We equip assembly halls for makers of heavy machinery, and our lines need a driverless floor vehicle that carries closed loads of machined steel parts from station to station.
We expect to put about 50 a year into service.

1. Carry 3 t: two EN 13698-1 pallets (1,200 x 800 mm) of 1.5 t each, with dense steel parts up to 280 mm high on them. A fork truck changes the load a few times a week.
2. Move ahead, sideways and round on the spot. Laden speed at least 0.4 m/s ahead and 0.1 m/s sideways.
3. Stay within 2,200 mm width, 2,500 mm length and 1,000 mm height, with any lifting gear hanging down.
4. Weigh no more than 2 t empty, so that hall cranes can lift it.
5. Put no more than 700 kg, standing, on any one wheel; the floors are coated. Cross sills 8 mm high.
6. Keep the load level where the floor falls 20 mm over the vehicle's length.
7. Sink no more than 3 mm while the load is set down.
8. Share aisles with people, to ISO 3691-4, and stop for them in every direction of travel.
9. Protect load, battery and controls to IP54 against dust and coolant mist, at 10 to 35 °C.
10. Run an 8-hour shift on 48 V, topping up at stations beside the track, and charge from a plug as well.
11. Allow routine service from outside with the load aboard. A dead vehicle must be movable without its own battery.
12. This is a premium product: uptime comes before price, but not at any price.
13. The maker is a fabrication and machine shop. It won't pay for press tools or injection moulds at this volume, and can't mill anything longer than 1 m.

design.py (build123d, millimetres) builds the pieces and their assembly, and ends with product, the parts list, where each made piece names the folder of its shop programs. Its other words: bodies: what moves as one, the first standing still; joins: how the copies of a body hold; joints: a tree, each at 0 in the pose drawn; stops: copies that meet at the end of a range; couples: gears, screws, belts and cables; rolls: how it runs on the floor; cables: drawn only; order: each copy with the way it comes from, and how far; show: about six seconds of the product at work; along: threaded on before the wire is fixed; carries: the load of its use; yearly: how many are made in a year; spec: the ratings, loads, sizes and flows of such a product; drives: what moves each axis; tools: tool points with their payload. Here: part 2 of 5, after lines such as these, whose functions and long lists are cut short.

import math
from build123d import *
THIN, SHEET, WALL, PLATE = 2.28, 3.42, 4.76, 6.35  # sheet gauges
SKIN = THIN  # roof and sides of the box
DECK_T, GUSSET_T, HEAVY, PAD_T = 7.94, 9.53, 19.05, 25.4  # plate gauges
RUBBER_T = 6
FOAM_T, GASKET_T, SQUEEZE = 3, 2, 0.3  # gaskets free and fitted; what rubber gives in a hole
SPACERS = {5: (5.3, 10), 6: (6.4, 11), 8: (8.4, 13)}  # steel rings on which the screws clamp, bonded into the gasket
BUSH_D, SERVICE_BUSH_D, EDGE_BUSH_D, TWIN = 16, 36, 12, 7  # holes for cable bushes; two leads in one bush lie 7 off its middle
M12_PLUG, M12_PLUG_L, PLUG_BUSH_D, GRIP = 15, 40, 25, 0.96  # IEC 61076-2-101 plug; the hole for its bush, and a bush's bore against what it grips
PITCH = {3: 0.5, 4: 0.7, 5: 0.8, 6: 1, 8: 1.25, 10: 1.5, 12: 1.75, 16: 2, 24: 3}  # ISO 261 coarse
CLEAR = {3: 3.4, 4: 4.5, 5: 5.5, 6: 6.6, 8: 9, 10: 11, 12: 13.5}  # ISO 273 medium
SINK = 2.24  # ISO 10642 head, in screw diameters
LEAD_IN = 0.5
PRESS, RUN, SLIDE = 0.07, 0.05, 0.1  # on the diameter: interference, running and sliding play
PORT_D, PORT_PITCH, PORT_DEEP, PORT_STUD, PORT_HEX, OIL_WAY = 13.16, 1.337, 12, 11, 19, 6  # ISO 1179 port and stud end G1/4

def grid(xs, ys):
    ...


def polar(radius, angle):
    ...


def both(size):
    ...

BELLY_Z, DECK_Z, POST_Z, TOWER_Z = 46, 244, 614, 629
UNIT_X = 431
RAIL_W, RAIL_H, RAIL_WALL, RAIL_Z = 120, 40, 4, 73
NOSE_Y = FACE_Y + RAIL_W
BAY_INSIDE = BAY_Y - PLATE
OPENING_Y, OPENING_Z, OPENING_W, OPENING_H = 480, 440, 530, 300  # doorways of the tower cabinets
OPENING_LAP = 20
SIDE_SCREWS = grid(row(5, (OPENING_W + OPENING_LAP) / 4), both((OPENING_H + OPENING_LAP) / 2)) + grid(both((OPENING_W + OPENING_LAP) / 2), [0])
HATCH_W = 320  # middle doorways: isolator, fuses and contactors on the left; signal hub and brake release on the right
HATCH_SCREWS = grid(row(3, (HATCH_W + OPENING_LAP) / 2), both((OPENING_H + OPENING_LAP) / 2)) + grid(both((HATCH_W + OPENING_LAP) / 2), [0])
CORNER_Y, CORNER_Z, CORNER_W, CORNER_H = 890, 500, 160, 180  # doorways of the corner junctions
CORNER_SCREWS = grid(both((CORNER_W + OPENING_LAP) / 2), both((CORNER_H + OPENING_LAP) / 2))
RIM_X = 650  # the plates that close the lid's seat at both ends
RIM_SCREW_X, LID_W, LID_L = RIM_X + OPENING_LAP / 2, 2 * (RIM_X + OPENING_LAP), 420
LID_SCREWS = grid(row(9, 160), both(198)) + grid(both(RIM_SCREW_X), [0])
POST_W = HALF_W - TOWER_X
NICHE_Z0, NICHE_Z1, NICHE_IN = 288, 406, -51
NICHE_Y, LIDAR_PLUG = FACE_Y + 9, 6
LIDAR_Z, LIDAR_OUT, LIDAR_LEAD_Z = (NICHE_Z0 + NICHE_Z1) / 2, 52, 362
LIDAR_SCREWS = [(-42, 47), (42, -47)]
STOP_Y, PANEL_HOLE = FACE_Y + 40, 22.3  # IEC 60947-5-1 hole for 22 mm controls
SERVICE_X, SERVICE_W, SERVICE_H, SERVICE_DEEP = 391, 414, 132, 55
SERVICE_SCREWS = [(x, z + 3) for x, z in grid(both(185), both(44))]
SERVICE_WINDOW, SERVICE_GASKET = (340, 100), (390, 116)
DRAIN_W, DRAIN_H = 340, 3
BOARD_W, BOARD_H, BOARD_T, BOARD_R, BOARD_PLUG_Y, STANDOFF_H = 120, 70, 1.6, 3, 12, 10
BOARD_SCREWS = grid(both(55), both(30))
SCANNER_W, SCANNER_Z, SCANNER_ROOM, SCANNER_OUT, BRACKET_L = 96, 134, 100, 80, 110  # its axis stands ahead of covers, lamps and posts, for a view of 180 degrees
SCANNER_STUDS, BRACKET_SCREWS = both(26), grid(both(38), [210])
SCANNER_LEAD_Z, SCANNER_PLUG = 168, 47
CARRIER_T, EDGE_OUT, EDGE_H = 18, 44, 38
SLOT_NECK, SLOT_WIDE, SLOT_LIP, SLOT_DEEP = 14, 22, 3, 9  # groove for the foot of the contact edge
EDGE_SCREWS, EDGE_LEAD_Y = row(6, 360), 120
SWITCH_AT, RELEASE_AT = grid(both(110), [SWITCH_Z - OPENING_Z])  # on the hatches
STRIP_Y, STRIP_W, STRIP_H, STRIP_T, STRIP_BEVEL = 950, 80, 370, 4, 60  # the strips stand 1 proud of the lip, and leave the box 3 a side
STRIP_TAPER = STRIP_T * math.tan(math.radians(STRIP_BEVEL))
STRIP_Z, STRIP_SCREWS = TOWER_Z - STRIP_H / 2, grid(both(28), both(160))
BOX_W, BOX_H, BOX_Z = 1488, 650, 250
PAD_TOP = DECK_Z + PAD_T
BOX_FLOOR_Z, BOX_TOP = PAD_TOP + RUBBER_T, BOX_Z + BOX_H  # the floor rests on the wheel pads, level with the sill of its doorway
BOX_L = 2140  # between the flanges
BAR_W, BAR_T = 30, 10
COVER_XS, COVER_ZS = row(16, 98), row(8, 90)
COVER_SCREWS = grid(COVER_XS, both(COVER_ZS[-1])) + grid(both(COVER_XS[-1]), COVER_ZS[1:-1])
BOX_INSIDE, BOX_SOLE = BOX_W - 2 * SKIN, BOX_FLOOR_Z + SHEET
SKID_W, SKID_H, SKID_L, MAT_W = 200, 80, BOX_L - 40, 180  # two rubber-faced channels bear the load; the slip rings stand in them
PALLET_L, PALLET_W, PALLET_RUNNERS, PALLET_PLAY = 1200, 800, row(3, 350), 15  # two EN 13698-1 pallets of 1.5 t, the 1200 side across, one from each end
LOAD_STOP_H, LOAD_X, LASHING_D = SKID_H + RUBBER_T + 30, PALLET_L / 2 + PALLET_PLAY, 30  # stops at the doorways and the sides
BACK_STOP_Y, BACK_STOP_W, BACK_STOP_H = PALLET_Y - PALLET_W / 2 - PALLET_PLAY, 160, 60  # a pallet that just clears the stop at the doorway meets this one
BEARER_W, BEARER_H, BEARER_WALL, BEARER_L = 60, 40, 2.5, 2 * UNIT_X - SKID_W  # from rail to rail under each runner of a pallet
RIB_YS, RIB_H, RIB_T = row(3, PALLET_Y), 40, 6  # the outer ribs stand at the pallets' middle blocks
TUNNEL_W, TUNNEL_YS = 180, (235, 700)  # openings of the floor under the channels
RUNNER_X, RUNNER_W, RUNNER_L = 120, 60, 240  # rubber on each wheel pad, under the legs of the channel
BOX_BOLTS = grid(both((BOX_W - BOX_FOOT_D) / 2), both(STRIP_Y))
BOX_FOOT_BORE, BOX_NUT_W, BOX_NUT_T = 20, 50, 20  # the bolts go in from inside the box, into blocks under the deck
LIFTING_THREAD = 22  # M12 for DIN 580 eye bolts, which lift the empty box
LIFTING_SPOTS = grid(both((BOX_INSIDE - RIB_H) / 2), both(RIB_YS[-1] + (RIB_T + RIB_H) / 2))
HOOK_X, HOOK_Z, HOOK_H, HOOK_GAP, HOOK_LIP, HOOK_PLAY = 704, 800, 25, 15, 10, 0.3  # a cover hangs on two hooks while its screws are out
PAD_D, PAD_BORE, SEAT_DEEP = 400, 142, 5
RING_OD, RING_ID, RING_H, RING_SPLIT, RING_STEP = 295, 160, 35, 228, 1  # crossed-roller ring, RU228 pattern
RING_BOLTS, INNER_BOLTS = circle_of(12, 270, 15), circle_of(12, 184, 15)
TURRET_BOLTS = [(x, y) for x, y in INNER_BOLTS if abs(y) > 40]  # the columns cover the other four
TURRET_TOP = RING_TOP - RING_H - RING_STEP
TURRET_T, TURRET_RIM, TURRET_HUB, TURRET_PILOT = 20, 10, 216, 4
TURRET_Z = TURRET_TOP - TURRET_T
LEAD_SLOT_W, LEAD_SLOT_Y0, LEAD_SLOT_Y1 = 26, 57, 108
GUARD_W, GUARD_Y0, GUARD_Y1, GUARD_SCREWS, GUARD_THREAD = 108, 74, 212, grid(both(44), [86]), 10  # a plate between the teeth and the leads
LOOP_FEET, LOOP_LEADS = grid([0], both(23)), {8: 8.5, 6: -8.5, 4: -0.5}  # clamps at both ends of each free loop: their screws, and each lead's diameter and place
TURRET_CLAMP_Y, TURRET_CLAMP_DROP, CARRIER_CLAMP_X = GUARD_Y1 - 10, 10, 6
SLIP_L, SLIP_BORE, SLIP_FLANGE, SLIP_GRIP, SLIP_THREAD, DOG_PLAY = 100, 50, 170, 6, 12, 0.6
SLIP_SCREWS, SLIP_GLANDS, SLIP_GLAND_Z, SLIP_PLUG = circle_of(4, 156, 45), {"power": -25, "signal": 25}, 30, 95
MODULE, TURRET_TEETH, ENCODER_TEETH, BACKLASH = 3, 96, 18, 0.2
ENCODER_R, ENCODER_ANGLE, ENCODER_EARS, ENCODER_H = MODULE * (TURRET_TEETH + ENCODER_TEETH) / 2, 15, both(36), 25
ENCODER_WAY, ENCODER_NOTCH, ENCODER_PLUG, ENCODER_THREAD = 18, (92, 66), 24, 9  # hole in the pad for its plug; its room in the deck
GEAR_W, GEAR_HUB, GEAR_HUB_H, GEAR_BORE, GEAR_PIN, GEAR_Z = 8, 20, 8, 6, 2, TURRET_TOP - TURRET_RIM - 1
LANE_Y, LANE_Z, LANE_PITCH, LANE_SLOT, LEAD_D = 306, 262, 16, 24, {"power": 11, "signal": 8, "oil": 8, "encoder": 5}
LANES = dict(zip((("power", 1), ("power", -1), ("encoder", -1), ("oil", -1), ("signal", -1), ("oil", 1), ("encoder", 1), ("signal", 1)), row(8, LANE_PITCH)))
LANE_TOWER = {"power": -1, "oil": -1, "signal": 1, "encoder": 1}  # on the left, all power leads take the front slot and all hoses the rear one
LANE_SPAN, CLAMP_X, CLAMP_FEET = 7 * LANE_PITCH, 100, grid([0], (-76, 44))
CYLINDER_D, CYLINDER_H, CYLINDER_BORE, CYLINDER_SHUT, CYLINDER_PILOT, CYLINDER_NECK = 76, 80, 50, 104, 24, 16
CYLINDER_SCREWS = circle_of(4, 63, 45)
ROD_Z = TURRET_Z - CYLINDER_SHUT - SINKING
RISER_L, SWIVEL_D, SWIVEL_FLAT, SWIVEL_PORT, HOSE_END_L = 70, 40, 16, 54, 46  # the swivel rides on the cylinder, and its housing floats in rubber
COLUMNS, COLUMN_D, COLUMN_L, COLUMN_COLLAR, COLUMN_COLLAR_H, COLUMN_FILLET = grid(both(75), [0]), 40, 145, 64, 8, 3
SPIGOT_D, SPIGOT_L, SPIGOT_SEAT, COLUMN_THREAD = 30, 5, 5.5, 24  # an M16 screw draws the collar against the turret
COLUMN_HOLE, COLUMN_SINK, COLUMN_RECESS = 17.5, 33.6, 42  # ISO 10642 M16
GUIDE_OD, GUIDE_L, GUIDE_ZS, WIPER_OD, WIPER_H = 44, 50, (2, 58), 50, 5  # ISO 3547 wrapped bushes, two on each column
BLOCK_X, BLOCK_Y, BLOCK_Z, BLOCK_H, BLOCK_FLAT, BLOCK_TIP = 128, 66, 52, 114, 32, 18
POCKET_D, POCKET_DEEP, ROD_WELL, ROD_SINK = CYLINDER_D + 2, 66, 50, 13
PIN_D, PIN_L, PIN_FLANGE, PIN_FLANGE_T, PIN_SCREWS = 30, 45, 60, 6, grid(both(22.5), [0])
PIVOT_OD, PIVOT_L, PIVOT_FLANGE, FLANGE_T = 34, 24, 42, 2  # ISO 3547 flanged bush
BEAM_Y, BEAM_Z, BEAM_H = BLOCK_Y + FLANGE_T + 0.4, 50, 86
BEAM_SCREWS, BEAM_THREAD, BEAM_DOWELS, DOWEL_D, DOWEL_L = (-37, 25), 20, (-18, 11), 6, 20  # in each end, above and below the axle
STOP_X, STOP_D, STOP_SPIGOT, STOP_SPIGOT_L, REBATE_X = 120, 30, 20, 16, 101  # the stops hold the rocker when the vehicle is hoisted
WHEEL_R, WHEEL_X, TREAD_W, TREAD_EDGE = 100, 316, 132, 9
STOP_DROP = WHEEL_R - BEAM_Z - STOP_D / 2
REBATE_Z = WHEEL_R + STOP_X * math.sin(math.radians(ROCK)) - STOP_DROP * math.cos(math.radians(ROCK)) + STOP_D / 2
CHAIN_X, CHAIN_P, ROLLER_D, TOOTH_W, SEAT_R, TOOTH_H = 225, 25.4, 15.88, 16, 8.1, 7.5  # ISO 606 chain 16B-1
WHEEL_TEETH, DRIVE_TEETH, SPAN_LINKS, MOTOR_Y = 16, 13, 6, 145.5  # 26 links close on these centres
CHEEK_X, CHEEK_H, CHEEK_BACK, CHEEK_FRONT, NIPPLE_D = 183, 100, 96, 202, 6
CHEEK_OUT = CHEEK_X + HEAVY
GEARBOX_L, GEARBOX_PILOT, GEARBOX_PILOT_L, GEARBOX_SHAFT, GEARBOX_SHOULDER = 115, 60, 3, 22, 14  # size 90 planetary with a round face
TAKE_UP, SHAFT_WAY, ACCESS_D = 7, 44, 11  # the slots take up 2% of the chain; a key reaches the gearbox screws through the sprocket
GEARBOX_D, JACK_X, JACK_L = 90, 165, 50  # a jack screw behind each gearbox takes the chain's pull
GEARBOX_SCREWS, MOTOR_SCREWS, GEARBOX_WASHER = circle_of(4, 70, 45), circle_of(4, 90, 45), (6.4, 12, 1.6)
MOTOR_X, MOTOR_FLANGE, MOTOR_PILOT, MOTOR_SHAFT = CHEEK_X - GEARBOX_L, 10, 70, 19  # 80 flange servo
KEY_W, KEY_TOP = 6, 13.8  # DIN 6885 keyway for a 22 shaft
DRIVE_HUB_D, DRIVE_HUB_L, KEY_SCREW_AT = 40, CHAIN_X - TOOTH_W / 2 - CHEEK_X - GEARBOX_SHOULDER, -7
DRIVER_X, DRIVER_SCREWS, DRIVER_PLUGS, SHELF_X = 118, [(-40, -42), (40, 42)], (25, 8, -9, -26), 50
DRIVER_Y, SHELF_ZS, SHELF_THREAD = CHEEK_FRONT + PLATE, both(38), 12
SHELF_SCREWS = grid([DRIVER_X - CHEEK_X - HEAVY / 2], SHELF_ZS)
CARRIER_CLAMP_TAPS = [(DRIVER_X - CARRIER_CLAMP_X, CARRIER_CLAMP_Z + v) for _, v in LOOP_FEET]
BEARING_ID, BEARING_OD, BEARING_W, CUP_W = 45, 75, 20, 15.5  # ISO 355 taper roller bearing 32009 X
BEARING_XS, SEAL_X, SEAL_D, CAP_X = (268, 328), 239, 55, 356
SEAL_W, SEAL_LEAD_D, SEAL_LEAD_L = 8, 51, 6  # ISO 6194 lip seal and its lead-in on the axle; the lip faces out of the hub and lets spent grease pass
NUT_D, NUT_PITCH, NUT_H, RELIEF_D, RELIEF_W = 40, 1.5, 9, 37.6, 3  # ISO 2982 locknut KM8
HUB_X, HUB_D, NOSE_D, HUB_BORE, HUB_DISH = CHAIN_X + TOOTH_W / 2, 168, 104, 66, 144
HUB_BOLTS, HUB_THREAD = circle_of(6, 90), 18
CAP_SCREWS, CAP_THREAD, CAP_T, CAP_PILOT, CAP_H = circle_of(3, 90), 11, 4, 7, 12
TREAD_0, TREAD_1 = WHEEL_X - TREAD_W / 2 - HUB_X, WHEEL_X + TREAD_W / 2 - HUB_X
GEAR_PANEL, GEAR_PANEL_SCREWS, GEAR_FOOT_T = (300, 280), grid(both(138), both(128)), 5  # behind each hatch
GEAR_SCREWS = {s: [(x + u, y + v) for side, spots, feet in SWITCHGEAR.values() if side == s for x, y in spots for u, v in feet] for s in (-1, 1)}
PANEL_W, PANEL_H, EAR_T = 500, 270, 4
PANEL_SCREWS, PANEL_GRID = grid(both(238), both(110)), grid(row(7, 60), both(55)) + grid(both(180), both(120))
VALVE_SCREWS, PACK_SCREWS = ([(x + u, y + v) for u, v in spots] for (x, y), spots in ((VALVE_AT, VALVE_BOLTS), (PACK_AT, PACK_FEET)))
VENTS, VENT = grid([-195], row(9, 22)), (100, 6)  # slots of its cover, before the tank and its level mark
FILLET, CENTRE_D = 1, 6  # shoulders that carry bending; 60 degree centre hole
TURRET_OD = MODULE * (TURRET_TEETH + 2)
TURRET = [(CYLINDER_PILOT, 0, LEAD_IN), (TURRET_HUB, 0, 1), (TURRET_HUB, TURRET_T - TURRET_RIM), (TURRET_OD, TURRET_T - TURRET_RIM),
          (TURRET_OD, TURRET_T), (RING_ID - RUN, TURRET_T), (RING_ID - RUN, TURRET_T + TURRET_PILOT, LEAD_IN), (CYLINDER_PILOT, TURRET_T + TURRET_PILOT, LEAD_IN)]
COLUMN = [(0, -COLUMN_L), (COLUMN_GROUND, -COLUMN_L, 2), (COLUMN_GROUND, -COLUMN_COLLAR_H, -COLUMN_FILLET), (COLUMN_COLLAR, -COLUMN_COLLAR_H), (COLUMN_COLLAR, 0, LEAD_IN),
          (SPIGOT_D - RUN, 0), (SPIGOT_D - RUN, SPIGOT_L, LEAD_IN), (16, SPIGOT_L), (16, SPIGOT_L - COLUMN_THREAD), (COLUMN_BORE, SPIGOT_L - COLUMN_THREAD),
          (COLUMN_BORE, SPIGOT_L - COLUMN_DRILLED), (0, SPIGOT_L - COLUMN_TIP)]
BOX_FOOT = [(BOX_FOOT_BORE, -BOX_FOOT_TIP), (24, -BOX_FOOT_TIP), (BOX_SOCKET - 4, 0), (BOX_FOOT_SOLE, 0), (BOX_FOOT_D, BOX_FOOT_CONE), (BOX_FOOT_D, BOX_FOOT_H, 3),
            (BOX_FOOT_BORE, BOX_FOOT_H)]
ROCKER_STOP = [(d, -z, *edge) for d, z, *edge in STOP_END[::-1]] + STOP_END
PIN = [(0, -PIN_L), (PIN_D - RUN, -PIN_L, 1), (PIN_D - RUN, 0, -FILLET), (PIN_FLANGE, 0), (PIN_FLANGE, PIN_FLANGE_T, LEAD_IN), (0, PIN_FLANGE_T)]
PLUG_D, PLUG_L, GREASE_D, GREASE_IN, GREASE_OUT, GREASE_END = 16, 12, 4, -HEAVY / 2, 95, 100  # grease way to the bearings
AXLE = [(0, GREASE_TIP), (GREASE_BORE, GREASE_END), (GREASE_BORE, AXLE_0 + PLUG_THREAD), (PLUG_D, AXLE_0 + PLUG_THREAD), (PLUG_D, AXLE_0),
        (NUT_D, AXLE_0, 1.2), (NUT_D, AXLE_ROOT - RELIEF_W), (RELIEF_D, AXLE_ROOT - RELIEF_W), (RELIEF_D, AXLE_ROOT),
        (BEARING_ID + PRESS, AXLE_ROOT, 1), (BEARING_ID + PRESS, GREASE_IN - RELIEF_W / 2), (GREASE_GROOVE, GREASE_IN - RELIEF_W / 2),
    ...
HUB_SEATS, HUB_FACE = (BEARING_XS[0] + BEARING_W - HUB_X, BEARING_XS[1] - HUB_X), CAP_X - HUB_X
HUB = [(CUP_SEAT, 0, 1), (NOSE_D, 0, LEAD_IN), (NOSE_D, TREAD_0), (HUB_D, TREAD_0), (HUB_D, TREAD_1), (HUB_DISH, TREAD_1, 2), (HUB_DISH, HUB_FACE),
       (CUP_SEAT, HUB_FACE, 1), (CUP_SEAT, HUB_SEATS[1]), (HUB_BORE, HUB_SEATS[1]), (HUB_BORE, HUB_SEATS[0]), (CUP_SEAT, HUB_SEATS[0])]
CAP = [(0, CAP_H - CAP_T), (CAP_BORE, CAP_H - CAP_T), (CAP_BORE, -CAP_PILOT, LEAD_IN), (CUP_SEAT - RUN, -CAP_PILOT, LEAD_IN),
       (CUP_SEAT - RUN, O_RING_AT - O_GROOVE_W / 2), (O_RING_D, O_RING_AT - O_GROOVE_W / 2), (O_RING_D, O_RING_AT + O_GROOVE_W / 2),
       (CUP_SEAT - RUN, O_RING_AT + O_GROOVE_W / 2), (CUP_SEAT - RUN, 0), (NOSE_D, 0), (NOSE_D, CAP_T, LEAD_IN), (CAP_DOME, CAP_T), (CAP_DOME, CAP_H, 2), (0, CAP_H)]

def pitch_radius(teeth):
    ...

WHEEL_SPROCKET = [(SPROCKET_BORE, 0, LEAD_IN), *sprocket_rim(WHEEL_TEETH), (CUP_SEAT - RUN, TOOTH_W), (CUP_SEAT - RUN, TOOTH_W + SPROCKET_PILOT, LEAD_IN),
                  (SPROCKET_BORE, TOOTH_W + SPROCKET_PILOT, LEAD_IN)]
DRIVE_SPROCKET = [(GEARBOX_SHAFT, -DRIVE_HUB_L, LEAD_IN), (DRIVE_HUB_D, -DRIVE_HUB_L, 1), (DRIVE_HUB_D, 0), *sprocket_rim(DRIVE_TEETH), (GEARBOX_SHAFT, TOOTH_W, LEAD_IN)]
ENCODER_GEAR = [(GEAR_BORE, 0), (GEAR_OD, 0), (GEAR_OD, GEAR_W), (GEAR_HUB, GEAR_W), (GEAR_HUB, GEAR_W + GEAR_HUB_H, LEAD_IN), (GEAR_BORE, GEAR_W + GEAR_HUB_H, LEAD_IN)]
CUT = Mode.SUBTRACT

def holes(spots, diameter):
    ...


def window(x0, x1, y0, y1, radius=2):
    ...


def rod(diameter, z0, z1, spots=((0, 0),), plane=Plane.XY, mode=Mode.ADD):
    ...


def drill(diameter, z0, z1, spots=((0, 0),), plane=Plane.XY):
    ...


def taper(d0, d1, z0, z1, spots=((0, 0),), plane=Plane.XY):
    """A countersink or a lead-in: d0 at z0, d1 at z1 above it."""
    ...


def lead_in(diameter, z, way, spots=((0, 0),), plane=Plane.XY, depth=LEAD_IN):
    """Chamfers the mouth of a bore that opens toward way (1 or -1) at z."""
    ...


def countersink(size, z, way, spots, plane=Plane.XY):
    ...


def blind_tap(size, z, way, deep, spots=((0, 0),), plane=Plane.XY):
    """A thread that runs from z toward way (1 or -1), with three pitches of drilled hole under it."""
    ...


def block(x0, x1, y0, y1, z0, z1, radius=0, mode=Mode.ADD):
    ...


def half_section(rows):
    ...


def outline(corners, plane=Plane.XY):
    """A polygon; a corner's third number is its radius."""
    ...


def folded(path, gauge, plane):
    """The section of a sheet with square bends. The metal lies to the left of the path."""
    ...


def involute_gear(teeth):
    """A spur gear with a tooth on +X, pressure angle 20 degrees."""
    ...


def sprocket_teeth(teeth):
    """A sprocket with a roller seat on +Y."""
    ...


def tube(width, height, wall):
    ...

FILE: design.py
def make_lidar_niche():
    half, deep = (NICHE_Z1 - NICHE_Z0) / 2 + WALL, NOSE_Y - SHEET - NICHE_Y
    with BuildPart() as niche:
        extrude(folded([(-half, deep), (-half, 0), (half, 0), (half, deep)], WALL, Plane.YZ), POST_W / 2 - SHEET, both=True)
        drill(4, 0, WALL, LIDAR_SCREWS)
        drill(20, 0, WALL, [(0, LIDAR_LEAD_Z - LIDAR_Z)])
    return niche.part


def make_service_hood():
    half = SERVICE_W / 2
    with BuildPart() as hood:
        extrude(folded([(half, -SERVICE_H), (half, 0), (-half, 0), (-half, -SERVICE_H)], SHEET, Plane.XZ), SERVICE_DEEP / 2, both=True)
    return hood.part


def service_plate(gauge, screw, opening):
    with BuildPart() as plate:
        with BuildSketch():
            Rectangle(SERVICE_W, SERVICE_H)
            fillet(vertices().group_by(Axis.Y)[-1], 4)
            holes(SERVICE_SCREWS, screw)
            if opening:
                RectangleRounded(*SERVICE_WINDOW, 6, mode=CUT)
            else:
                with Locations((0, -SERVICE_H / 2)):
                    RectangleRounded(DRAIN_W, 2 * DRAIN_H, 1.5, mode=CUT)
        extrude(amount=gauge)
    return plate.part


def make_service_frame():
    return service_plate(DECK_T, 6, opening=True)


def make_service_cover():
    """Thick, because only four screws hold it against its gasket."""
    return service_plate(PLATE, CLEAR[6], opening=False)


def gasket(outside, opening, screws, size):
    """Self-adhesive closed-cell EPDM at its free thickness, NBR on the pump room; it stays on its cover."""
    with BuildPart() as foam:
        with BuildSketch():
            add(outside)
            add(opening, mode=CUT)
            holes(screws, SPACERS[size][1] + SLIDE)
        extrude(amount=FOAM_T)
    return foam.part


def make_service_gasket():
    return gasket(RectangleRounded(*SERVICE_GASKET, 4), RectangleRounded(*SERVICE_WINDOW, 6), SERVICE_SCREWS, 6)


def make_scanner_bracket():
    """Shelf, back and guard roof of the end scanner."""
    z0, z1 = SCANNER_Z - PLATE, SCANNER_Z + SCANNER_ROOM + PLATE
    with BuildPart() as bracket:
        extrude(folded([(z0, BRACKET_L), (z0, 0), (z1, 0), (z1, BRACKET_L)], PLATE, Plane.YZ), SCANNER_W / 2, both=True)
        drill(CLEAR[5], 0, PLATE, BRACKET_SCREWS)
        drill(PLUG_BUSH_D, 0, PLATE, [(0, SCANNER_LEAD_Z)])
        drill(CLEAR[4], -SCANNER_Z, -z0, grid(SCANNER_STUDS, [SCANNER_OUT]), Plane.XZ)
    return bracket.part


def make_io_board():
    with BuildPart() as board:
        with BuildSketch():
            RectangleRounded(BOARD_W, BOARD_H, BOARD_R)
            holes(BOARD_SCREWS, 3.2)
        extrude(amount=BOARD_T)
    return board.part


# ================================================================ covers, panels and strips
SIDE_COVER = (OPENING_W + 2 * OPENING_LAP, OPENING_H + 2 * OPENING_LAP)
HATCH = (HATCH_W + 2 * OPENING_LAP, SIDE_COVER[1])
CORNER_COVER = (CORNER_W + 2 * OPENING_LAP, CORNER_H + 2 * OPENING_LAP)


def flat_cover(size, screws, *switches):
    with BuildPart() as cover:
        with BuildSketch():
            RectangleRounded(*size, 10)
            holes(screws, CLEAR[5])
            if switches:
                holes(switches, PANEL_HOLE)
        extrude(amount=THIN)
    return cover.part


def make_side_cover():
    return flat_cover(SIDE_COVER, SIDE_SCREWS)


def make_pump_cover():
    with BuildPart() as cover:
        with BuildSketch():
            RectangleRounded(*SIDE_COVER, 10)
            holes(SIDE_SCREWS, CLEAR[5])
            with Locations(*VENTS):
                SlotOverall(*VENT, mode=CUT)
        extrude(amount=THIN)
    return cover.part


def make_corner_cover():
    return flat_cover(CORNER_COVER, CORNER_SCREWS)


def make_corner_gasket():
    return gasket(RectangleRounded(*CORNER_COVER, 10), RectangleRounded(CORNER_W, CORNER_H, 15), CORNER_SCREWS, 5)


def make_side_gasket():
    return gasket(RectangleRounded(*SIDE_COVER, 10), RectangleRounded(OPENING_W, OPENING_H, 15), SIDE_SCREWS, 5)


def make_left_hatch():
    return flat_cover(HATCH, HATCH_SCREWS, SWITCH_AT)


def make_right_hatch():
    return flat_cover(HATCH, HATCH_SCREWS, SWITCH_AT, RELEASE_AT)


def make_hatch_gasket():
    return gasket(RectangleRounded(*HATCH, 10), RectangleRounded(HATCH_W, OPENING_H, 15), HATCH_SCREWS, 5)


def make_battery_lid():
    return flat_cover((LID_W, LID_L), LID_SCREWS)


def make_lid_gasket():
    return gasket(RectangleRounded(LID_W, LID_L, 10), RectangleRounded(2 * RIM_X, 2 * BAY_INSIDE, 3), LID_SCREWS, 5)


def make_panel():
    """A mounting plate with a grid of M4 holes. It lies on the inner wall, which takes the heat of its units."""
    with BuildPart() as panel:
        with BuildSketch():
            RectangleRounded(PANEL_W, PANEL_H, 5)
            holes(PANEL_GRID, 4)
            holes(PANEL_SCREWS, CLEAR[5])
        extrude(amount=WALL)
    return panel.part


def make_switch_panel():
    """Carries the units behind a hatch; it has the holes of both sides."""
    with BuildPart() as panel:
        with BuildSketch():
            RectangleRounded(*GEAR_PANEL, 5)
            holes(GEAR_SCREWS[-1] + GEAR_SCREWS[1], 5)
            holes(GEAR_PANEL_SCREWS, CLEAR[5])
        extrude(amount=PLATE)
    return panel.part


def make_pump_panel():
    """Carries the power pack and the valve block."""
    with BuildPart() as panel:
        with BuildSketch():
            RectangleRounded(PANEL_W, PANEL_H, 5)
            holes(VALVE_SCREWS + PACK_SCREWS, 6)
            holes(PANEL_SCREWS, CLEAR[5])
        extrude(amount=PLATE)
    return panel.part


def rubber_sheet(length, width):
    with BuildPart() as rubber:
        with BuildSketch():
            RectangleRounded(length, width, 10)
        extrude(amount=RUBBER_T)
    return rubber.part


def make_deck_runner():
    return rubber_sheet(RUNNER_W, RUNNER_L)


def make_guide_strip():
    """The feet of the box slide down on it, between the towers."""
    half = STRIP_H / 2
    with BuildPart() as strip:
        extrude(outline([(-half, 0), (half - STRIP_TAPER, 0), (half, STRIP_T), (-half, STRIP_T)], Plane.YZ), STRIP_W / 2, both=True)
        drill(CLEAR[4], 0, STRIP_T, STRIP_SCREWS)
        countersink(4, 0, -1, STRIP_SCREWS)
    return strip.part


CARRIER_HALF = [(0, RAIL_H / 2), (CARRIER_T, RAIL_H / 2), (CARRIER_T, SLOT_NECK / 2), (CARRIER_T - SLOT_LIP, SLOT_NECK / 2),
                (CARRIER_T - SLOT_LIP, SLOT_WIDE / 2), (CARRIER_T - SLOT_DEEP, SLOT_WIDE / 2)]
CARRIER_SECTION = [(y, z) for z, y in CARRIER_HALF] + [(-y, z) for z, y in CARRIER_HALF[::-1]]
CARRIER_END = NOSE_Y - SHEET


def make_bumper_carrier():
    floor = CARRIER_T - SLOT_DEEP
    with BuildPart() as carrier:
        extrude(outline(CARRIER_SECTION, Plane.YZ), CARRIER_END, both=True)
        drill(CLEAR[5], 0, floor, grid(EDGE_SCREWS, [0]))
        countersink(5, floor, 1, grid(EDGE_SCREWS, [0]))
        drill(EDGE_BUSH_D, 0, floor, [(EDGE_LEAD_Y, 0)])
    return carrier.part


def make_carrier_cap():
    """Closes the groove, so that the contact edge can't slide out."""
    return flat_bar(RAIL_H, CARRIER_T, SHEET)


# ================================================================ load box
def make_box_floor():
    with BuildPart() as plate:
        with BuildSketch():
            Rectangle(BOX_L, BOX_INSIDE)
            for end, x in grid((-1, 1), both(UNIT_X)):
                window(*(end * y for y in TUNNEL_YS), x - TUNNEL_W / 2, x + TUNNEL_W / 2, 10)
            holes([(y, x) for x, y in BOX_BOLTS], BOX_FOOT_BORE)
        extrude(amount=SHEET)
    return plate.part


def make_box_roof():
    with BuildPart() as plate:
        with BuildSketch():
            Rectangle(BOX_L, BOX_INSIDE)
            holes([(y, x) for x, y in LIFTING_SPOTS], CLEAR[12])
        extrude(amount=SKIN)
    return plate.part


def make_box_side():
    return flat_bar(BOX_L, BOX_TOP - BOX_FLOOR_Z, SKIN)


def make_load_rail():
    half = SKID_W / 2
    with BuildPart() as rail:
        extrude(folded([(half, 0), (half, SKID_H), (-half, SKID_H), (-half, 0)], WALL, Plane.XZ), SKID_L / 2, both=True)
    return rail.part


def make_rail_mat():
    """Holds the load by a friction of 0.6; the brakes stop the laden vehicle at 0.27 g."""
    return rubber_sheet(PALLET_W, MAT_W)


def make_cross_bearer():
    with BuildPart() as bearer:
        extrude(tube(BEARER_W, BEARER_H, BEARER_WALL), BEARER_L / 2, both=True)
    return bearer.part


def make_bearer_mat():
    return rubber_sheet(BEARER_L - 20, BEARER_W - 4 * BEARER_WALL)


def make_back_stop():
    return flat_bar(BACK_STOP_W, BACK_STOP_H, BAR_T)


def make_load_stop():
    """Closes the end of a load rail, and stands above it."""
    half = SKID_W / 2 + 6
    with BuildPart() as plate:
        extrude(outline([(-half, 0), (half, 0), (half, LOAD_STOP_H, 10), (-half, LOAD_STOP_H, 10)]), GUSSET_T)
    return plate.part


def make_box_foot():
    return turned(BOX_FOOT)


def make_lifting_boss():
    with BuildPart() as boss:
        Box(RIB_H, RIB_H, RIB_H, align=(Align.CENTER, Align.CENTER, Align.MIN))
        blind_tap(12, RIB_H, -1, LIFTING_THREAD)
    return boss.part


def make_cover_hook():
    far = HOOK_GAP + HOOK_LIP
    with BuildPart() as hook:
        extrude(outline([(0, 0), (HOOK_GAP, 0, 2), (HOOK_GAP, -HOOK_LIP, 3), (far, -HOOK_LIP, 3), (far, HOOK_H, 8), (0, HOOK_H)]), PLATE)
    return hook.part


def make_hook_rest():
    return flat_bar(BAR_W, BAR_W, BAR_T)


def flat_bar(length, width, thickness, taps=()):
    with BuildPart() as bar:
        with BuildSketch():
            Rectangle(length, width)
            if taps:
                holes(taps, 8)
        extrude(amount=thickness)
    return bar.part


LONG_BAR_Z, SHORT_BAR_X = (BOX_H - BAR_W) / 2, (BOX_W - BAR_W) / 2
LONG_BAR_TAPS, SHORT_BAR_TAPS = grid(COVER_XS, [COVER_ZS[-1] - LONG_BAR_Z]), grid(COVER_ZS[1:-1], [COVER_XS[-1] - SHORT_BAR_X])
SHORT_BAR_L, SIDE_RIB_L = BOX_H - 2 * BAR_W, BOX_TOP - SKIN - RIB_H - BOX_SOLE


def make_long_flange():
    return flat_bar(BOX_W, BAR_W, BAR_T, LONG_BAR_TAPS)


def make_short_flange():
    return flat_bar(SHORT_BAR_L, BAR_W, BAR_T, SHORT_BAR_TAPS)


def make_roof_rib():
    return flat_bar(BOX_INSIDE, RIB_H, RIB_T)


def make_side_rib():
    """Its foot ties the wall to the load rail, stops the load sideways and has an eye for a lashing strap."""
    stop, toe, top = BOX_INSIDE / 2 - LOAD_X, (BOX_INSIDE - SKID_W) / 2 - UNIT_X, LOAD_STOP_H + LASHING_D
    with BuildPart() as rib:
        with BuildSketch():
            add(outline([(5, 0), (toe - 5, 0), (toe, 5), (toe, SKID_H - 20), (stop, SKID_H - 20, 5), (stop, LOAD_STOP_H), (stop - 20, top), (RIB_H, top, 15),
                         (RIB_H, SIDE_RIB_L), (0, SIDE_RIB_L), (0, 5)]))
            holes([(stop - 50, LOAD_STOP_H - 5)], LASHING_D)
        extrude(amount=WALL)
    return rib.part


def make_box_cover():
    with BuildPart() as cover:
        with BuildSketch():
            Rectangle(BOX_W, BOX_H)
            holes(COVER_SCREWS, CLEAR[8])
        extrude(amount=WALL)
    return cover.part


def make_box_gasket():
    return gasket(Rectangle(BOX_W, BOX_H), RectangleRounded(BOX_W - 2 * BAR_W, BOX_H - 2 * BAR_W, 3), COVER_SCREWS, 8)


# ================================================================ wheel unit
TURRET_SINK, CYLINDER_SINK, CHEEK_SINK = 10, 9, 10.5  # depths of the counterbores
BORE_FOR = {4: 8, 5: 10, 6: 11, 10: 17.5, 12: 20}  # DIN 974 counterbores
GUARD_TAPS = GUARD_SCREWS + [(-x, -y) for x, y in GUARD_SCREWS]

def make_turret():
    """Hangs on the inner slewing ring and carries the cylinder and both columns. Its teeth turn the encoder."""
    top = TURRET_T + TURRET_PILOT
    with BuildPart() as turret:
        revolve(half_section(TURRET), Axis.Z)
        drill(CLEAR[10], 0, top, TURRET_BOLTS)
        drill(BORE_FOR[10], 0, TURRET_SINK, TURRET_BOLTS)
        drill(CLEAR[6], 0, top, CYLINDER_SCREWS)
        drill(BORE_FOR[6], top - CYLINDER_SINK, top, CYLINDER_SCREWS)
        drill(COLUMN_HOLE, 0, top, COLUMNS)
        drill(COLUMN_RECESS, TURRET_T, top, COLUMNS)
        lead_in(COLUMN_HOLE, TURRET_T, 1, COLUMNS, depth=(COLUMN_SINK - COLUMN_HOLE) / 2)
        drill(SPIGOT_D, 0, SPIGOT_SEAT, COLUMNS)
        lead_in(SPIGOT_D, 0, -1, COLUMNS)
        blind_tap(5, 0, 1, GUARD_THREAD, GUARD_TAPS)
        with BuildSketch():
            with Locations(*grid([0], both((LEAD_SLOT_Y0 + LEAD_SLOT_Y1) / 2))):
                SlotCenterToCenter(LEAD_SLOT_Y1 - LEAD_SLOT_Y0, LEAD_SLOT_W, rotation=90)
        extrude(amount=top, mode=CUT)
        with BuildSketch():
            Circle(TURRET_OD / 2 + 1)
            add(involute_gear(TURRET_TEETH), mode=CUT)
        extrude(amount=top, mode=CUT)
    return turret.part


TURRET_CLAMP_TAPS = [(v, TURRET_CLAMP_Y) for _, v in LOOP_FEET]


def make_gear_guard():
    """Turns with the turret, under its teeth and the encoder's gear; the leads run out beneath it to their clamp."""
    slot, tip = LEAD_SLOT_W / 2 + 3, LOOP_FEET[1][1] + 10
    half = [(slot, LEAD_SLOT_Y1 + slot, 10), (slot, GUARD_Y0, 3), (GUARD_W / 2, GUARD_Y0, 3), (GUARD_W / 2, ENCODER_R, 20), (tip, GUARD_Y1, 5)]
    with BuildPart() as guard:
        with BuildSketch():
            add(outline(half + [(-c[0], *c[1:]) for c in half[::-1]]))
            holes(GUARD_SCREWS, CLEAR[5])
            holes(TURRET_CLAMP_TAPS, 5)
        extrude(amount=SHEET)
    return guard.part


def make_encoder_gear():
    with BuildPart() as gear:
        extrude(involute_gear(ENCODER_TEETH), GEAR_W)
        revolve(half_section([(GEAR_BORE, GEAR_W), *ENCODER_GEAR[3:]]), Axis.Z)
        drill(GEAR_BORE, 0, GEAR_W)
        drill(GEAR_PIN, -GEAR_HUB, GEAR_HUB, [(0, GEAR_W + GEAR_HUB_H / 2)], Plane.YZ)
    return gear.part


def turned(rows):
    with BuildPart() as piece:
        revolve(half_section(rows), Axis.Z)
    return piece.part


def make_guide_column():
    return turned(COLUMN)


def make_axle():
    with BuildPart() as axle:
        revolve(half_section(AXLE), Axis.Z)
        drill(GREASE_D, 0, BEARING_ID, grid([0], (GREASE_IN, GREASE_OUT)), Plane.YZ)
    return axle.part


def make_rocker_pin():
    with BuildPart() as pin:
        revolve(half_section(PIN), Axis.Z)
        drill(CLEAR[6], 0, PIN_FLANGE_T, PIN_SCREWS)
    return pin.part


BLOCK_HALF = [(BLOCK_FLAT, -BLOCK_Y), (BLOCK_X, -BLOCK_TIP), (BLOCK_X, BLOCK_TIP), (BLOCK_FLAT, BLOCK_Y)]
BLOCK_PLAN = BLOCK_HALF + [(-x, -y) for x, y in BLOCK_HALF]
BLOCK_FLOOR, BLOCK_PIVOT = ROD_Z - BLOCK_Z, WHEEL_R - BLOCK_Z


def make_lift_block():
    """Slides on the columns; the rod stands on the floor of its pocket. The rebates at its ends stop the rocker."""
    with BuildPart() as lift:
        extrude(outline(BLOCK_PLAN), BLOCK_H)
        drill(POCKET_D, BLOCK_H - POCKET_DEEP, BLOCK_H)
        drill(ROD_WELL, BLOCK_FLOOR, BLOCK_H)
        lead_in(POCKET_D, BLOCK_H, 1)
        drill(GUIDE_OD, 0, BLOCK_H, COLUMNS)
        drill(WIPER_OD, BLOCK_H - WIPER_H, BLOCK_H, COLUMNS)
        lead_in(WIPER_OD, BLOCK_H, 1, COLUMNS)
        lead_in(GUIDE_OD, 0, -1, COLUMNS)
        drill(CLEAR[12], 0, BLOCK_FLOOR)
        drill(BORE_FOR[12], 0, ROD_SINK)
        drill(PIVOT_OD, -BLOCK_Y, BLOCK_Y, [(0, BLOCK_PIVOT)], Plane.XZ)
        for s in (-1, 1):
            lead_in(PIVOT_OD, s * BLOCK_Y, s, [(0, BLOCK_PIVOT)], Plane.XZ)
            block(*sorted((s * REBATE_X, s * BLOCK_X)), -BLOCK_Y, BLOCK_Y, 0, REBATE_Z - BLOCK_Z, mode=CUT)
    return lift.part


JACK_TAP, JACK_ACCESS = [(-JACK_X, 0)], [(JACK_X, 0)]  # the key reaches each jack screw through the other beam
STOP_SEATS = grid(both(STOP_X), [-STOP_DROP])


def make_carrier_beam():
    """Its milled ends are screwed and dowelled to the cheeks; no weld pulls the two pin bores out of line."""
    dowels, floor = grid(BEAM_DOWELS, [HEAVY / 2]), CHEEK_X - DOWEL_L / 2 - 1
    with BuildPart() as beam:
        with BuildSketch():
            with Locations((0, BEAM_Z + BEAM_H / 2 - WHEEL_R)):
                Rectangle(2 * CHEEK_X, BEAM_H)
            holes([(0, 0)], PIN_D)
            holes(PIN_SCREWS, 6)
            holes(JACK_TAP, 8)
            holes(JACK_ACCESS, CLEAR[8])
            holes(STOP_SEATS, STOP_SPIGOT)
        extrude(amount=HEAVY)
        lead_in(PIN_D, HEAVY, 1, depth=FILLET)
        for s in (-1, 1):
            blind_tap(10, s * CHEEK_X, -s, BEAM_THREAD, grid(BEAM_SCREWS, [HEAVY / 2]), Plane.YZ)
            drill(DOWEL_D, s * CHEEK_X, s * floor, dowels, Plane.YZ)
            taper(*(0, DOWEL_D)[::s], *sorted((s * floor, s * (floor - 0.3 * DOWEL_D))), dowels, Plane.YZ)
    return beam.part


CHEEK_SLOTS = [(MOTOR_Y + TAKE_UP / 2 + u, v) for u, v in GEARBOX_SCREWS]
CHEEK_SEAT, CHEEK_RECESS = (MOTOR_Y + TAKE_UP / 2, 0), GEARBOX_PILOT_L + 0.5
CHEEK_SCREWS, CHEEK_DOWELS = (grid(both(BEAM_Y + HEAVY / 2), zs) for zs in (BEAM_SCREWS, BEAM_DOWELS))


def make_carrier_cheek():
    """Holds one axle and its gearbox. The gearbox slides in its slots to take up the chain."""
    half = CHEEK_H / 2
    with BuildPart() as cheek:
        with BuildSketch():
            add(outline([(-CHEEK_BACK, -half, 4), (CHEEK_FRONT, -half), (CHEEK_FRONT, half), (-CHEEK_BACK, half, 4)]))
            holes([(0, 0)], BEARING_ID)
            holes(CHEEK_SCREWS, CLEAR[10])
            holes(CHEEK_DOWELS, DOWEL_D)
            with Locations(CHEEK_SEAT):
                SlotCenterToCenter(TAKE_UP, SHAFT_WAY, mode=CUT)
            with Locations(*CHEEK_SLOTS):
                SlotCenterToCenter(TAKE_UP, CLEAR[6], mode=CUT)
        extrude(amount=HEAVY)
        with BuildSketch():
            with Locations(CHEEK_SEAT):
                SlotCenterToCenter(TAKE_UP, GEARBOX_PILOT)
        extrude(amount=CHEEK_RECESS, mode=CUT)
        drill(BORE_FOR[10], HEAVY - CHEEK_SINK, HEAVY, CHEEK_SCREWS)
        blind_tap(6, CHEEK_FRONT, -1, SHELF_THREAD, grid(SHELF_ZS, [HEAVY / 2]), Plane.YZ)
        lead_in(BEARING_ID, HEAVY, 1, depth=FILLET)
        drill(NIPPLE_D - PITCH[NIPPLE_D], 0, half, [(0, HEAVY / 2)], Plane.XZ)
        drill(NIPPLE_D, half - 10, half, [(0, HEAVY / 2)], Plane.XZ)
    return cheek.part


def make_rocker_stop():
    return turned(ROCKER_STOP)


def make_driver_plate():
    """Its tongue carries the clamp ahead of the driver's plugs."""
    root, edge, tip, low = DRIVER_X - CHEEK_OUT, DRIVER_X - SHELF_X, DRIVER_X - CARRIER_CLAMP_X + 10, -16
    with BuildPart() as plate:
        with BuildSketch():
            add(outline([(root, -48), (edge, -48, 8), (edge, low, 8), (tip, low, 5), (tip, 48, 5), (root, 48)]))
            holes(CARRIER_CLAMP_TAPS, 5)
            holes(DRIVER_SCREWS, 4)
            holes(SHELF_SCREWS, CLEAR[6])
        extrude(amount=PLATE)
    return plate.part


def make_wheel_hub():
    with BuildPart() as hub:
        revolve(half_section(HUB), Axis.Z)
        for size, spots, face, way, deep in ((8, HUB_BOLTS, 0, 1, HUB_THREAD), (5, CAP_SCREWS, HUB_FACE, -1, CAP_THREAD)):
            drill(size, face, face + way * deep, spots)
            drill(size - PITCH[size], face, face + way * (deep + 3 * PITCH[size]), spots)
    return hub.part


def make_tread():
    with BuildPart() as tread:
        revolve(outline([(HUB_D / 2, TREAD_0), (WHEEL_R, TREAD_0, TREAD_EDGE), (WHEEL_R, TREAD_1, TREAD_EDGE), (HUB_D / 2, TREAD_1)], Plane.XZ), Axis.Z)
    return tread.part


def make_hub_cap():
    with BuildPart() as cap:
        revolve(half_section(CAP), Axis.Z)
        drill(CLEAR[5], 0, CAP_T, CAP_SCREWS)
    return cap.part


def make_wheel_sprocket():
    with BuildPart() as sprocket:
        revolve(half_section(WHEEL_SPROCKET), Axis.Z)
        extrude(sprocket_teeth(WHEEL_TEETH), 2 * TOOTH_W, both=True, mode=Mode.INTERSECT)
        drill(CLEAR[8], 0, TOOTH_W, HUB_BOLTS)
    return sprocket.part


def make_drive_sprocket():
    with BuildPart() as sprocket:
        revolve(half_section(DRIVE_SPROCKET), Axis.Z)
        extrude(sprocket_teeth(DRIVE_TEETH), 2 * TOOTH_W, both=True, mode=Mode.INTERSECT)
        block(0, KEY_TOP, -KEY_W / 2, KEY_W / 2, -DRIVE_HUB_L, TOOTH_W, mode=CUT)
        drill(6, 0, DRIVE_HUB_D, [(0, KEY_SCREW_AT)], Plane.YZ)
        drill(ACCESS_D, 0, TOOTH_W, GEARBOX_SCREWS)
    return sprocket.part


# ================================================================ standard parts
KEY_SIZE = {3: 2.5, 4: 3, 5: 4, 6: 5, 8: 6, 10: 8, 12: 10, 16: 14}
SMALL_KEY = {3: 2, 4: 2.5, 5: 3, 6: 4, 12: 8, 16: 10}


def hexagon(flats, z0, z1, mode=Mode.ADD):
    with BuildSketch(Plane.XY.offset(z0)) as section:
        RegularPolygon(flats / 2, 6, major_radius=False)
    extrude(section.sketch, z1 - z0, mode=mode)


def screw(size, head, key, socket, length):
    """head: its outline above the shank; socket: from and to of the hexagon."""
    with BuildPart() as piece:
        revolve(half_section([(0, -length), (size, -length, size / 12), *head]), Axis.Z)
        hexagon(key, *socket, CUT)
    return piece.part


def cap_screw(size, length):
    head = {4: 7, 5: 8.5, 6: 10, 8: 13, 10: 16, 12: 18, 16: 24}[size]
    return screw(size, [(size, 0), (head, 0), (head, size, size / 10), (0, size)], KEY_SIZE[size], (0.45 * size, size), length)


def button_screw(size, length):
    head, high = {3: 5.7, 4: 7.6, 5: 9.5, 6: 10.5}[size], 0.55 * size
    dome = [(size, 0), (head, 0), (head, 0.15 * high), (0.85 * head, 0.55 * high), (0.5 * head, high), (0, high)]
    return screw(size, dome, SMALL_KEY[size], (0.3 * high, high), length)


def sunk_screw(size, length):
    head = COLUMN_SINK if size == 16 else SINK * size
    return screw(size, [(size, (size - head) / 2), (head, 0), (0, 0)], SMALL_KEY[size], (-0.4 * size, 0), length)


def set_screw(size, length):
    return screw(size, [(size, 0), (0, 0)], size / 2, (-0.5 * size, 0), length)


def ring(bore, outside, high):
    return turned([(bore, 0), (outside, 0), (outside, high), (bore, high)])


def cable_bush(hole, length, bores):
    """bores: for each lead, its diameter and its place along Y."""
    with BuildPart() as bush:
        revolve(half_section([(0, -length), (hole + SQUEEZE, -length, 1), (hole + SQUEEZE, 0), (hole + 5, 0), (hole + 5, 2, LEAD_IN), (0, 2)]), Axis.Z)
        for diameter, y in bores.items():
            drill(diameter, -length, 2, [(0, y)])
    return bush.part


def lane_grommet(tower, bore=None, squeeze=SQUEEZE):
    """Split, so that it goes round leads and hoses whose plugs and ends have passed the slot."""
    with BuildPart() as grommet:
        for wide, deep in ((LANE_SLOT + squeeze, -8), (LANE_SLOT + 5, 2)):
            with BuildSketch():
                SlotCenterToCenter(LANE_SPAN, wide)
                for (kind, side), place in LANES.items():
                    if LANE_TOWER[kind] == tower:
                        holes([(place, 0)], bore or LEAD_D[kind])
            extrude(amount=deep)
    return grommet.part


def split_clamp(screws, high, leads):
    """leads: the diameter and the place along Y of each; they run along X at that height."""
    (_, y0), (_, y1) = screws
    with BuildPart() as clamp:
        block(-10, 10, y0 - 8, y1 + 8, 0, GEAR_FOOT_T, 3)
        block(-10, 10, y0 + 8, y1 - 8, 0, high + 9)
        for diameter, place in leads:
            drill(diameter, -10, 10, [(place, high)], Plane.YZ)
        drill(CLEAR[5], 0, GEAR_FOOT_T, screws)
    return clamp.part


def make_lead_clamp():
    return split_clamp(CLAMP_FEET, LANE_Z - DECK_Z, [(LEAD_D[kind], place) for (kind, side), place in LANES.items() if LANE_TOWER[kind] != side])


def make_turret_clamp():
    return split_clamp(LOOP_FEET, TURRET_CLAMP_DROP, LOOP_LEADS.items())


def make_carrier_clamp():
    return split_clamp(LOOP_FEET, DRIVER_PLUG_OUT, list(LOOP_LEADS.items())[:2])


def dowel(diameter, length):
    return turned([(0, 0), (diameter, 0, diameter / 10), (diameter, length, diameter / 10), (0, length)])


def make_gear_pin():
    """As it sits in its hole; free, it is 0.3 larger."""
    with BuildPart() as pin:
        revolve(half_section([(0.6 * GEAR_PIN, 0), (GEAR_PIN, 0, 0.2), (GEAR_PIN, GEAR_HUB, 0.2), (0.6 * GEAR_PIN, GEAR_HUB)]), Axis.Z)
        block(0, GEAR_PIN, -0.1, 0.1, 0, GEAR_HUB, mode=CUT)
    return pin.part


def make_guide_bush():
    return turned([(COLUMN_D, 0, 0.3), (GUIDE_OD, 0, 0.8), (GUIDE_OD, GUIDE_L, 0.8), (COLUMN_D, GUIDE_L, 0.3)])


def make_pivot_bush():
    return turned([(PIN_D + RUN, -PIVOT_L, 0.3), (PIVOT_OD, -PIVOT_L, 0.8), (PIVOT_OD, 0), (PIVOT_FLANGE, 0), (PIVOT_FLANGE, FLANGE_T), (PIN_D + RUN, FLANGE_T, 1)])


def make_column_wiper():
    return turned([(COLUMN_D + 3, 0), (WIPER_OD + SQUEEZE, 0, LEAD_IN), (WIPER_OD + SQUEEZE, WIPER_H), (COLUMN_D + 5, WIPER_H), (COLUMN_D + 2, WIPER_H + 3),
                   (COLUMN_D - SQUEEZE, WIPER_H + 3), (COLUMN_D + 3, WIPER_H - 1)])


def hex_nut(size, flats, high):
    with BuildPart() as nut:
        hexagon(flats, 0, high)
        drill(size, 0, high)
    return nut.part


def make_standoff():
    with BuildPart() as post:
        hexagon(5.5, 0, STANDOFF_H)
        rod(3, -5, 0)
        drill(3, STANDOFF_H - 6, STANDOFF_H)
    return post.part


def make_locknut():
    with BuildPart() as nut:
        revolve(half_section([(NUT_D, 0), (58, 0, 2), (58, NUT_H, LEAD_IN), (NUT_D, NUT_H)]), Axis.Z)
        with PolarLocations(29, 4):
            Box(5, 6, 3 * NUT_H, mode=CUT)
    return nut.part


def make_bearing_cone():
    """Cone and rollers; its back face is z = 0."""
    return turned([(BEARING_ID, 0, 1), (62, 0), (62, 3), (70, 3), (70, BEARING_W - CUP_W), (63, BEARING_W - 1), (54, BEARING_W - 1), (54, BEARING_W), (BEARING_ID, BEARING_W, 1)])


def make_bearing_cup():
    return turned([(70.04, BEARING_W - CUP_W), (BEARING_OD, BEARING_W - CUP_W, 0.3), (BEARING_OD, BEARING_W, 1), (63.04, BEARING_W), (63.04, BEARING_W - 1)])


def make_shaft_seal():
    return turned([(SEAL_D + 1, 0), (BEARING_OD, 0), (BEARING_OD, SEAL_W, LEAD_IN), (71, SEAL_W), (71, 2), (61, 2), (59, 7), (SEAL_D - 0.4, 6), (SEAL_D + 1, 3)])


def o_ring(bore, cord):
    with BuildPart() as seal:
        Torus((bore + cord) / 2, cord / 2)
    return seal.part


def make_grease_nipple():
    with BuildPart() as nipple:
        revolve(half_section([(0, -5), (NIPPLE_D, -5), (NIPPLE_D, 0), (4, 0), (4, 10), (8, 12), (8, 15), (5, 17), (0, 17)]), Axis.Z)
        hexagon(7, 0, 3)
    return nipple.part


def make_flush_nipple():
    with BuildPart() as nipple:
        rod(NIPPLE_D, -5, 0)
        hexagon(7, 0, 3)
        taper(2, 5, 1.5, 3)
    return nipple.part


def chain_rollers():
    """The 26 rollers in order, with the wheel at the origin and the drive sprocket on +Y."""
    wheel = [Vector(polar(pitch_radius(WHEEL_TEETH), k * 360 / WHEEL_TEETH - 90)) for k in range(5)]
    drive = [Vector(0, MOTOR_Y) + Vector(polar(pitch_radius(DRIVE_TEETH), 90 - k * 360 / DRIVE_TEETH)) for k in (3, 2, 1, 0)]
    half = wheel + [wheel[-1] + (drive[0] - wheel[-1]) * (k / SPAN_LINKS) for k in range(1, SPAN_LINKS)] + drive
    return half + [Vector(-p.X, p.Y) for p in half[-2:0:-1]]


def make_chain():
    rollers = chain_rollers()
    links = [Edge.make_line(a, b) for a, b in zip(rollers, rollers[1:] + rollers[:1])]
    with BuildPart() as chain:
        for some, high, z0, z1 in ((links[::2], 21, 8.5, 12.5), (links[1::2], 20, 12.5, 16)):
            with BuildSketch(Plane.XY.offset(z0), Plane.XY.offset(-z1)):
                for link in some:
                    SlotArc(link, high)
            extrude(amount=z1 - z0)
        rod(ROLLER_D, -8.5, 8.5, [(p.X, p.Y) for p in rollers])
        rod(8.28, -18, 18, [(p.X, p.Y) for p in rollers])
    return chain.part


# ================================================================ bought units of the wheel units
def make_outer_ring():
    split = RING_SPLIT + 1
    with BuildPart() as outer:
        revolve(half_section([(split, -RING_H), (RING_OD, -RING_H, 1), (RING_OD, 0, 1), (split, 0), (split, -9), (RING_SPLIT + 19.1, -18), (split, -27)]), Axis.Z)
        drill(CLEAR[10], -RING_H, 0, RING_BOLTS)
        drill(BORE_FOR[10], -RING_H, 10 - RING_H, RING_BOLTS)
    return outer.part


def make_inner_ring():
    """With its crossed rollers and seals."""
    low, split = -RING_H - RING_STEP, RING_SPLIT - 1
    with BuildPart() as inner:
        revolve(half_section([(RING_ID, low, 1), (split, low), (split, -27.95), (RING_SPLIT + 19, -18), (split, -8.05), (split, -RING_STEP), (RING_ID, -RING_STEP, 1)]), Axis.Z)
        drill(10, low, low + 24, INNER_BOLTS)
    return inner.part


SLIP_LOW = TURRET_TOP + TURRET_PILOT + 1 - PAD_TOP
SLIP_TOP, ROTOR_LEAD_Z = SLIP_LOW + SLIP_L, TURRET_Z + 4


def make_slip_ring_stator():
    """Its body is the pilot in the wheel pad. The fork on top keeps the swivel's hose end from turning."""
    body, low, neck = PAD_BORE - SLIDE, SLIP_LOW + 3, SLIP_TOP - 12
    with BuildPart() as stator:
        revolve(half_section([(SLIP_BORE, SLIP_TOP), (body, SLIP_TOP, 1), (body, SLIP_GRIP), (SLIP_FLANGE, SLIP_GRIP), (SLIP_FLANGE, 0), (body, 0), (body, low, 1),
                              (100.1, low), (100.1, neck - 8.1), (110.1, neck - 8.1), (110.1, neck), (SLIP_BORE, neck)]), Axis.Z)
        rod(22, 60, SLIP_PLUG, grid(SLIP_GLANDS.values(), [SLIP_GLAND_Z]), Plane.XZ)
        for x in both(11):
            block(x - 3, x + 3, -60, -46, SLIP_TOP, SLIP_TOP + 22)
        drill(CLEAR[5], 0, SLIP_GRIP, SLIP_SCREWS)
    return stator.part


def make_slip_ring_rotor():
    """Its two lead outlets reach into the slots of the turret, which drives it by them; the oil riser runs free through its bore."""
    dog, neck = LEAD_SLOT_W - DOG_PLAY, SLIP_TOP - 12.05
    with BuildPart() as rotor:
        revolve(half_section([(SLIP_BORE, neck), (110, neck), (110, neck - 8), (100, neck - 8), (100, SLIP_LOW), (SLIP_BORE, SLIP_LOW, 1)]), Axis.Z)
        for y0, y1 in ((-LEAD_SLOT_Y0, -30), (30, LEAD_SLOT_Y0)):
            block(-dog / 2, dog / 2, y0, y1, SLIP_LOW, SLIP_LOW + 2.5)
        rod(dog, TURRET_Z - PAD_TOP, SLIP_LOW + 2.5, grid([0], both(LEAD_SLOT_Y0)))
    return rotor.part


def make_oil_riser():
    with BuildPart() as riser:
        hexagon(PORT_HEX, 0, RISER_L)
        rod(PORT_D, -PORT_STUD, 0)
        drill(PORT_D, RISER_L - PORT_DEEP, RISER_L)
        drill(OIL_WAY, -PORT_STUD, RISER_L)
    return riser.part


def make_swivel_spindle():
    with BuildPart() as spindle:
        hexagon(PORT_HEX, 0, 10)
        rod(PORT_D, -PORT_STUD, 0)
        rod(16, 10, 40)
        rod(24, 22, 28)
        drill(OIL_WAY, -PORT_STUD, 40)
    return spindle.part


def make_swivel_housing():
    top = SWIVEL_PORT + 12
    with BuildPart() as housing:
        revolve(half_section([(16.05, 12), (SWIVEL_D, 12, 1), (SWIVEL_D, top, 1), (0, top), (0, SWIVEL_PORT + 3), (OIL_WAY, SWIVEL_PORT + 3), (OIL_WAY, 40.05),
                              (16.05, 40.05), (16.05, 28.05), (24.1, 28.05), (24.1, 21.95), (16.05, 21.95)]), Axis.Z)
        block(-SWIVEL_D, SWIVEL_D, -SWIVEL_D, -SWIVEL_FLAT, SWIVEL_PORT - 12, top, mode=CUT)
        drill(PORT_D, SWIVEL_FLAT - PORT_DEEP, SWIVEL_FLAT, [(0, SWIVEL_PORT)], Plane.XZ)
        drill(OIL_WAY - 1, 0, SWIVEL_FLAT, [(0, SWIVEL_PORT)], Plane.XZ)
    return housing.part


def make_hose_end():
    with BuildPart() as fitting:
        hexagon(PORT_HEX, 0, 10)
        rod(PORT_D, -PORT_STUD, 0)
        rod(14, 10, HOSE_END_L)
        drill(4, -PORT_STUD, HOSE_END_L)
    return fitting.part


def make_encoder_body():
    with BuildPart() as body:
        with BuildSketch():
            SlotOverall(2 * ENCODER_EARS[1] + 12, 16)
            holes(grid(ENCODER_EARS, [0]), CLEAR[4])
        extrude(amount=-3)
        revolve(half_section([(0, 0), (38, 0), (38, -ENCODER_H, 2), (GEAR_BORE + 0.05, -ENCODER_H), (GEAR_BORE + 0.05, -16.05), (14.1, -16.05), (14.1, -11.95), (0, -11.95)]), Axis.Z)
        rod(M12_PLUG, 0, ENCODER_PLUG)
    return body.part


def make_encoder_shaft():
    with BuildPart() as shaft:
        rod(GEAR_BORE, GEAR_Z - DECK_Z, -16)
        rod(14, -16, -12)
        drill(GEAR_PIN, -GEAR_BORE, GEAR_BORE, [(0, GEAR_Z + GEAR_W + GEAR_HUB_H / 2 - DECK_Z)], Plane.YZ)
    return shaft.part


def make_cylinder_barrel():
    with BuildPart() as barrel:
        revolve(half_section([(OIL_WAY, CYLINDER_NECK), (CYLINDER_PILOT - RUN, CYLINDER_NECK, LEAD_IN), (CYLINDER_PILOT - RUN, 0), (CYLINDER_D, 0, 1),
                              (CYLINDER_D, -CYLINDER_H, 1), (36.15, -CYLINDER_H), (36.15, -68), (CYLINDER_BORE, -68), (CYLINDER_BORE, -14), (OIL_WAY, -14)]), Axis.Z)
        drill(PORT_D, CYLINDER_NECK - PORT_DEEP, CYLINDER_NECK)
        drill(6, -14, 0, CYLINDER_SCREWS)
    return barrel.part


def make_cylinder_rod():
    """Its guide rings have more play than the columns, which therefore take the side load."""
    piston, top = CYLINDER_BORE - 0.15, CYLINDER_SHUT - 14
    return turned([(12, 0), (36, 0, 1), (36, top - 14), (piston, top - 14), (piston, top), (0, top), (0, 22), (12, 22)])


def make_gearbox_case():
    with BuildPart() as case:
        rod(GEARBOX_D, -90, 0)
        block(-40, 40, -40, 40, -GEARBOX_L, -90, 6)
        revolve(half_section([(0, 0), (GEARBOX_PILOT - RUN, 0), (GEARBOX_PILOT - RUN, GEARBOX_PILOT_L, LEAD_IN), (0, GEARBOX_PILOT_L)]), Axis.Z)
        revolve(half_section([(0, GEARBOX_PILOT_L), (30.05, GEARBOX_PILOT_L), (30.05, -19.95), (68, -19.95), (68, -70), (36.05, -70), (36.05, -84), (46, -84), (46, -111),
                              (MOTOR_PILOT + RUN, -111), (MOTOR_PILOT + RUN, -GEARBOX_L), (0, -GEARBOX_L)]), Axis.Z, mode=CUT)
        drill(6, -14, 0, GEARBOX_SCREWS)
        drill(5, -GEARBOX_L, 14 - GEARBOX_L, MOTOR_SCREWS)
    return case.part


SHAFT_END = GEARBOX_SHOULDER + DRIVE_HUB_L + TOOTH_W


def make_gearbox_output():
    """Planet carrier, shaft and key."""
    with BuildPart() as output:
        revolve(half_section([(0, SHAFT_END), (GEARBOX_SHAFT - 0.02, SHAFT_END, 1), (GEARBOX_SHAFT - 0.02, GEARBOX_SHOULDER), (30, GEARBOX_SHOULDER), (30, -20),
                              (67, -20), (67, -63), (14.2, -63), (14.2, -40), (0, -40)]), Axis.Z)
        block(0, KEY_TOP - 0.3, -KEY_W / 2 + 0.01, KEY_W / 2 - 0.01, GEARBOX_SHOULDER + 2, SHAFT_END - 2)
    return output.part


def make_gearbox_input():
    """Sun shaft and the keyed hub that takes the motor's shaft."""
    with BuildPart() as sun:
        revolve(half_section([(0, -41), (14, -41), (14, -64), (44, -64), (44, -69.95), (36, -69.95), (36, -84.05), (44, -84.05), (44, -108),
                              (MOTOR_SHAFT, -108, LEAD_IN), (MOTOR_SHAFT, -78), (0, -78)]), Axis.Z)
        block(0, 12.3, -3, 3, -108, -82, mode=CUT)
    return sun.part
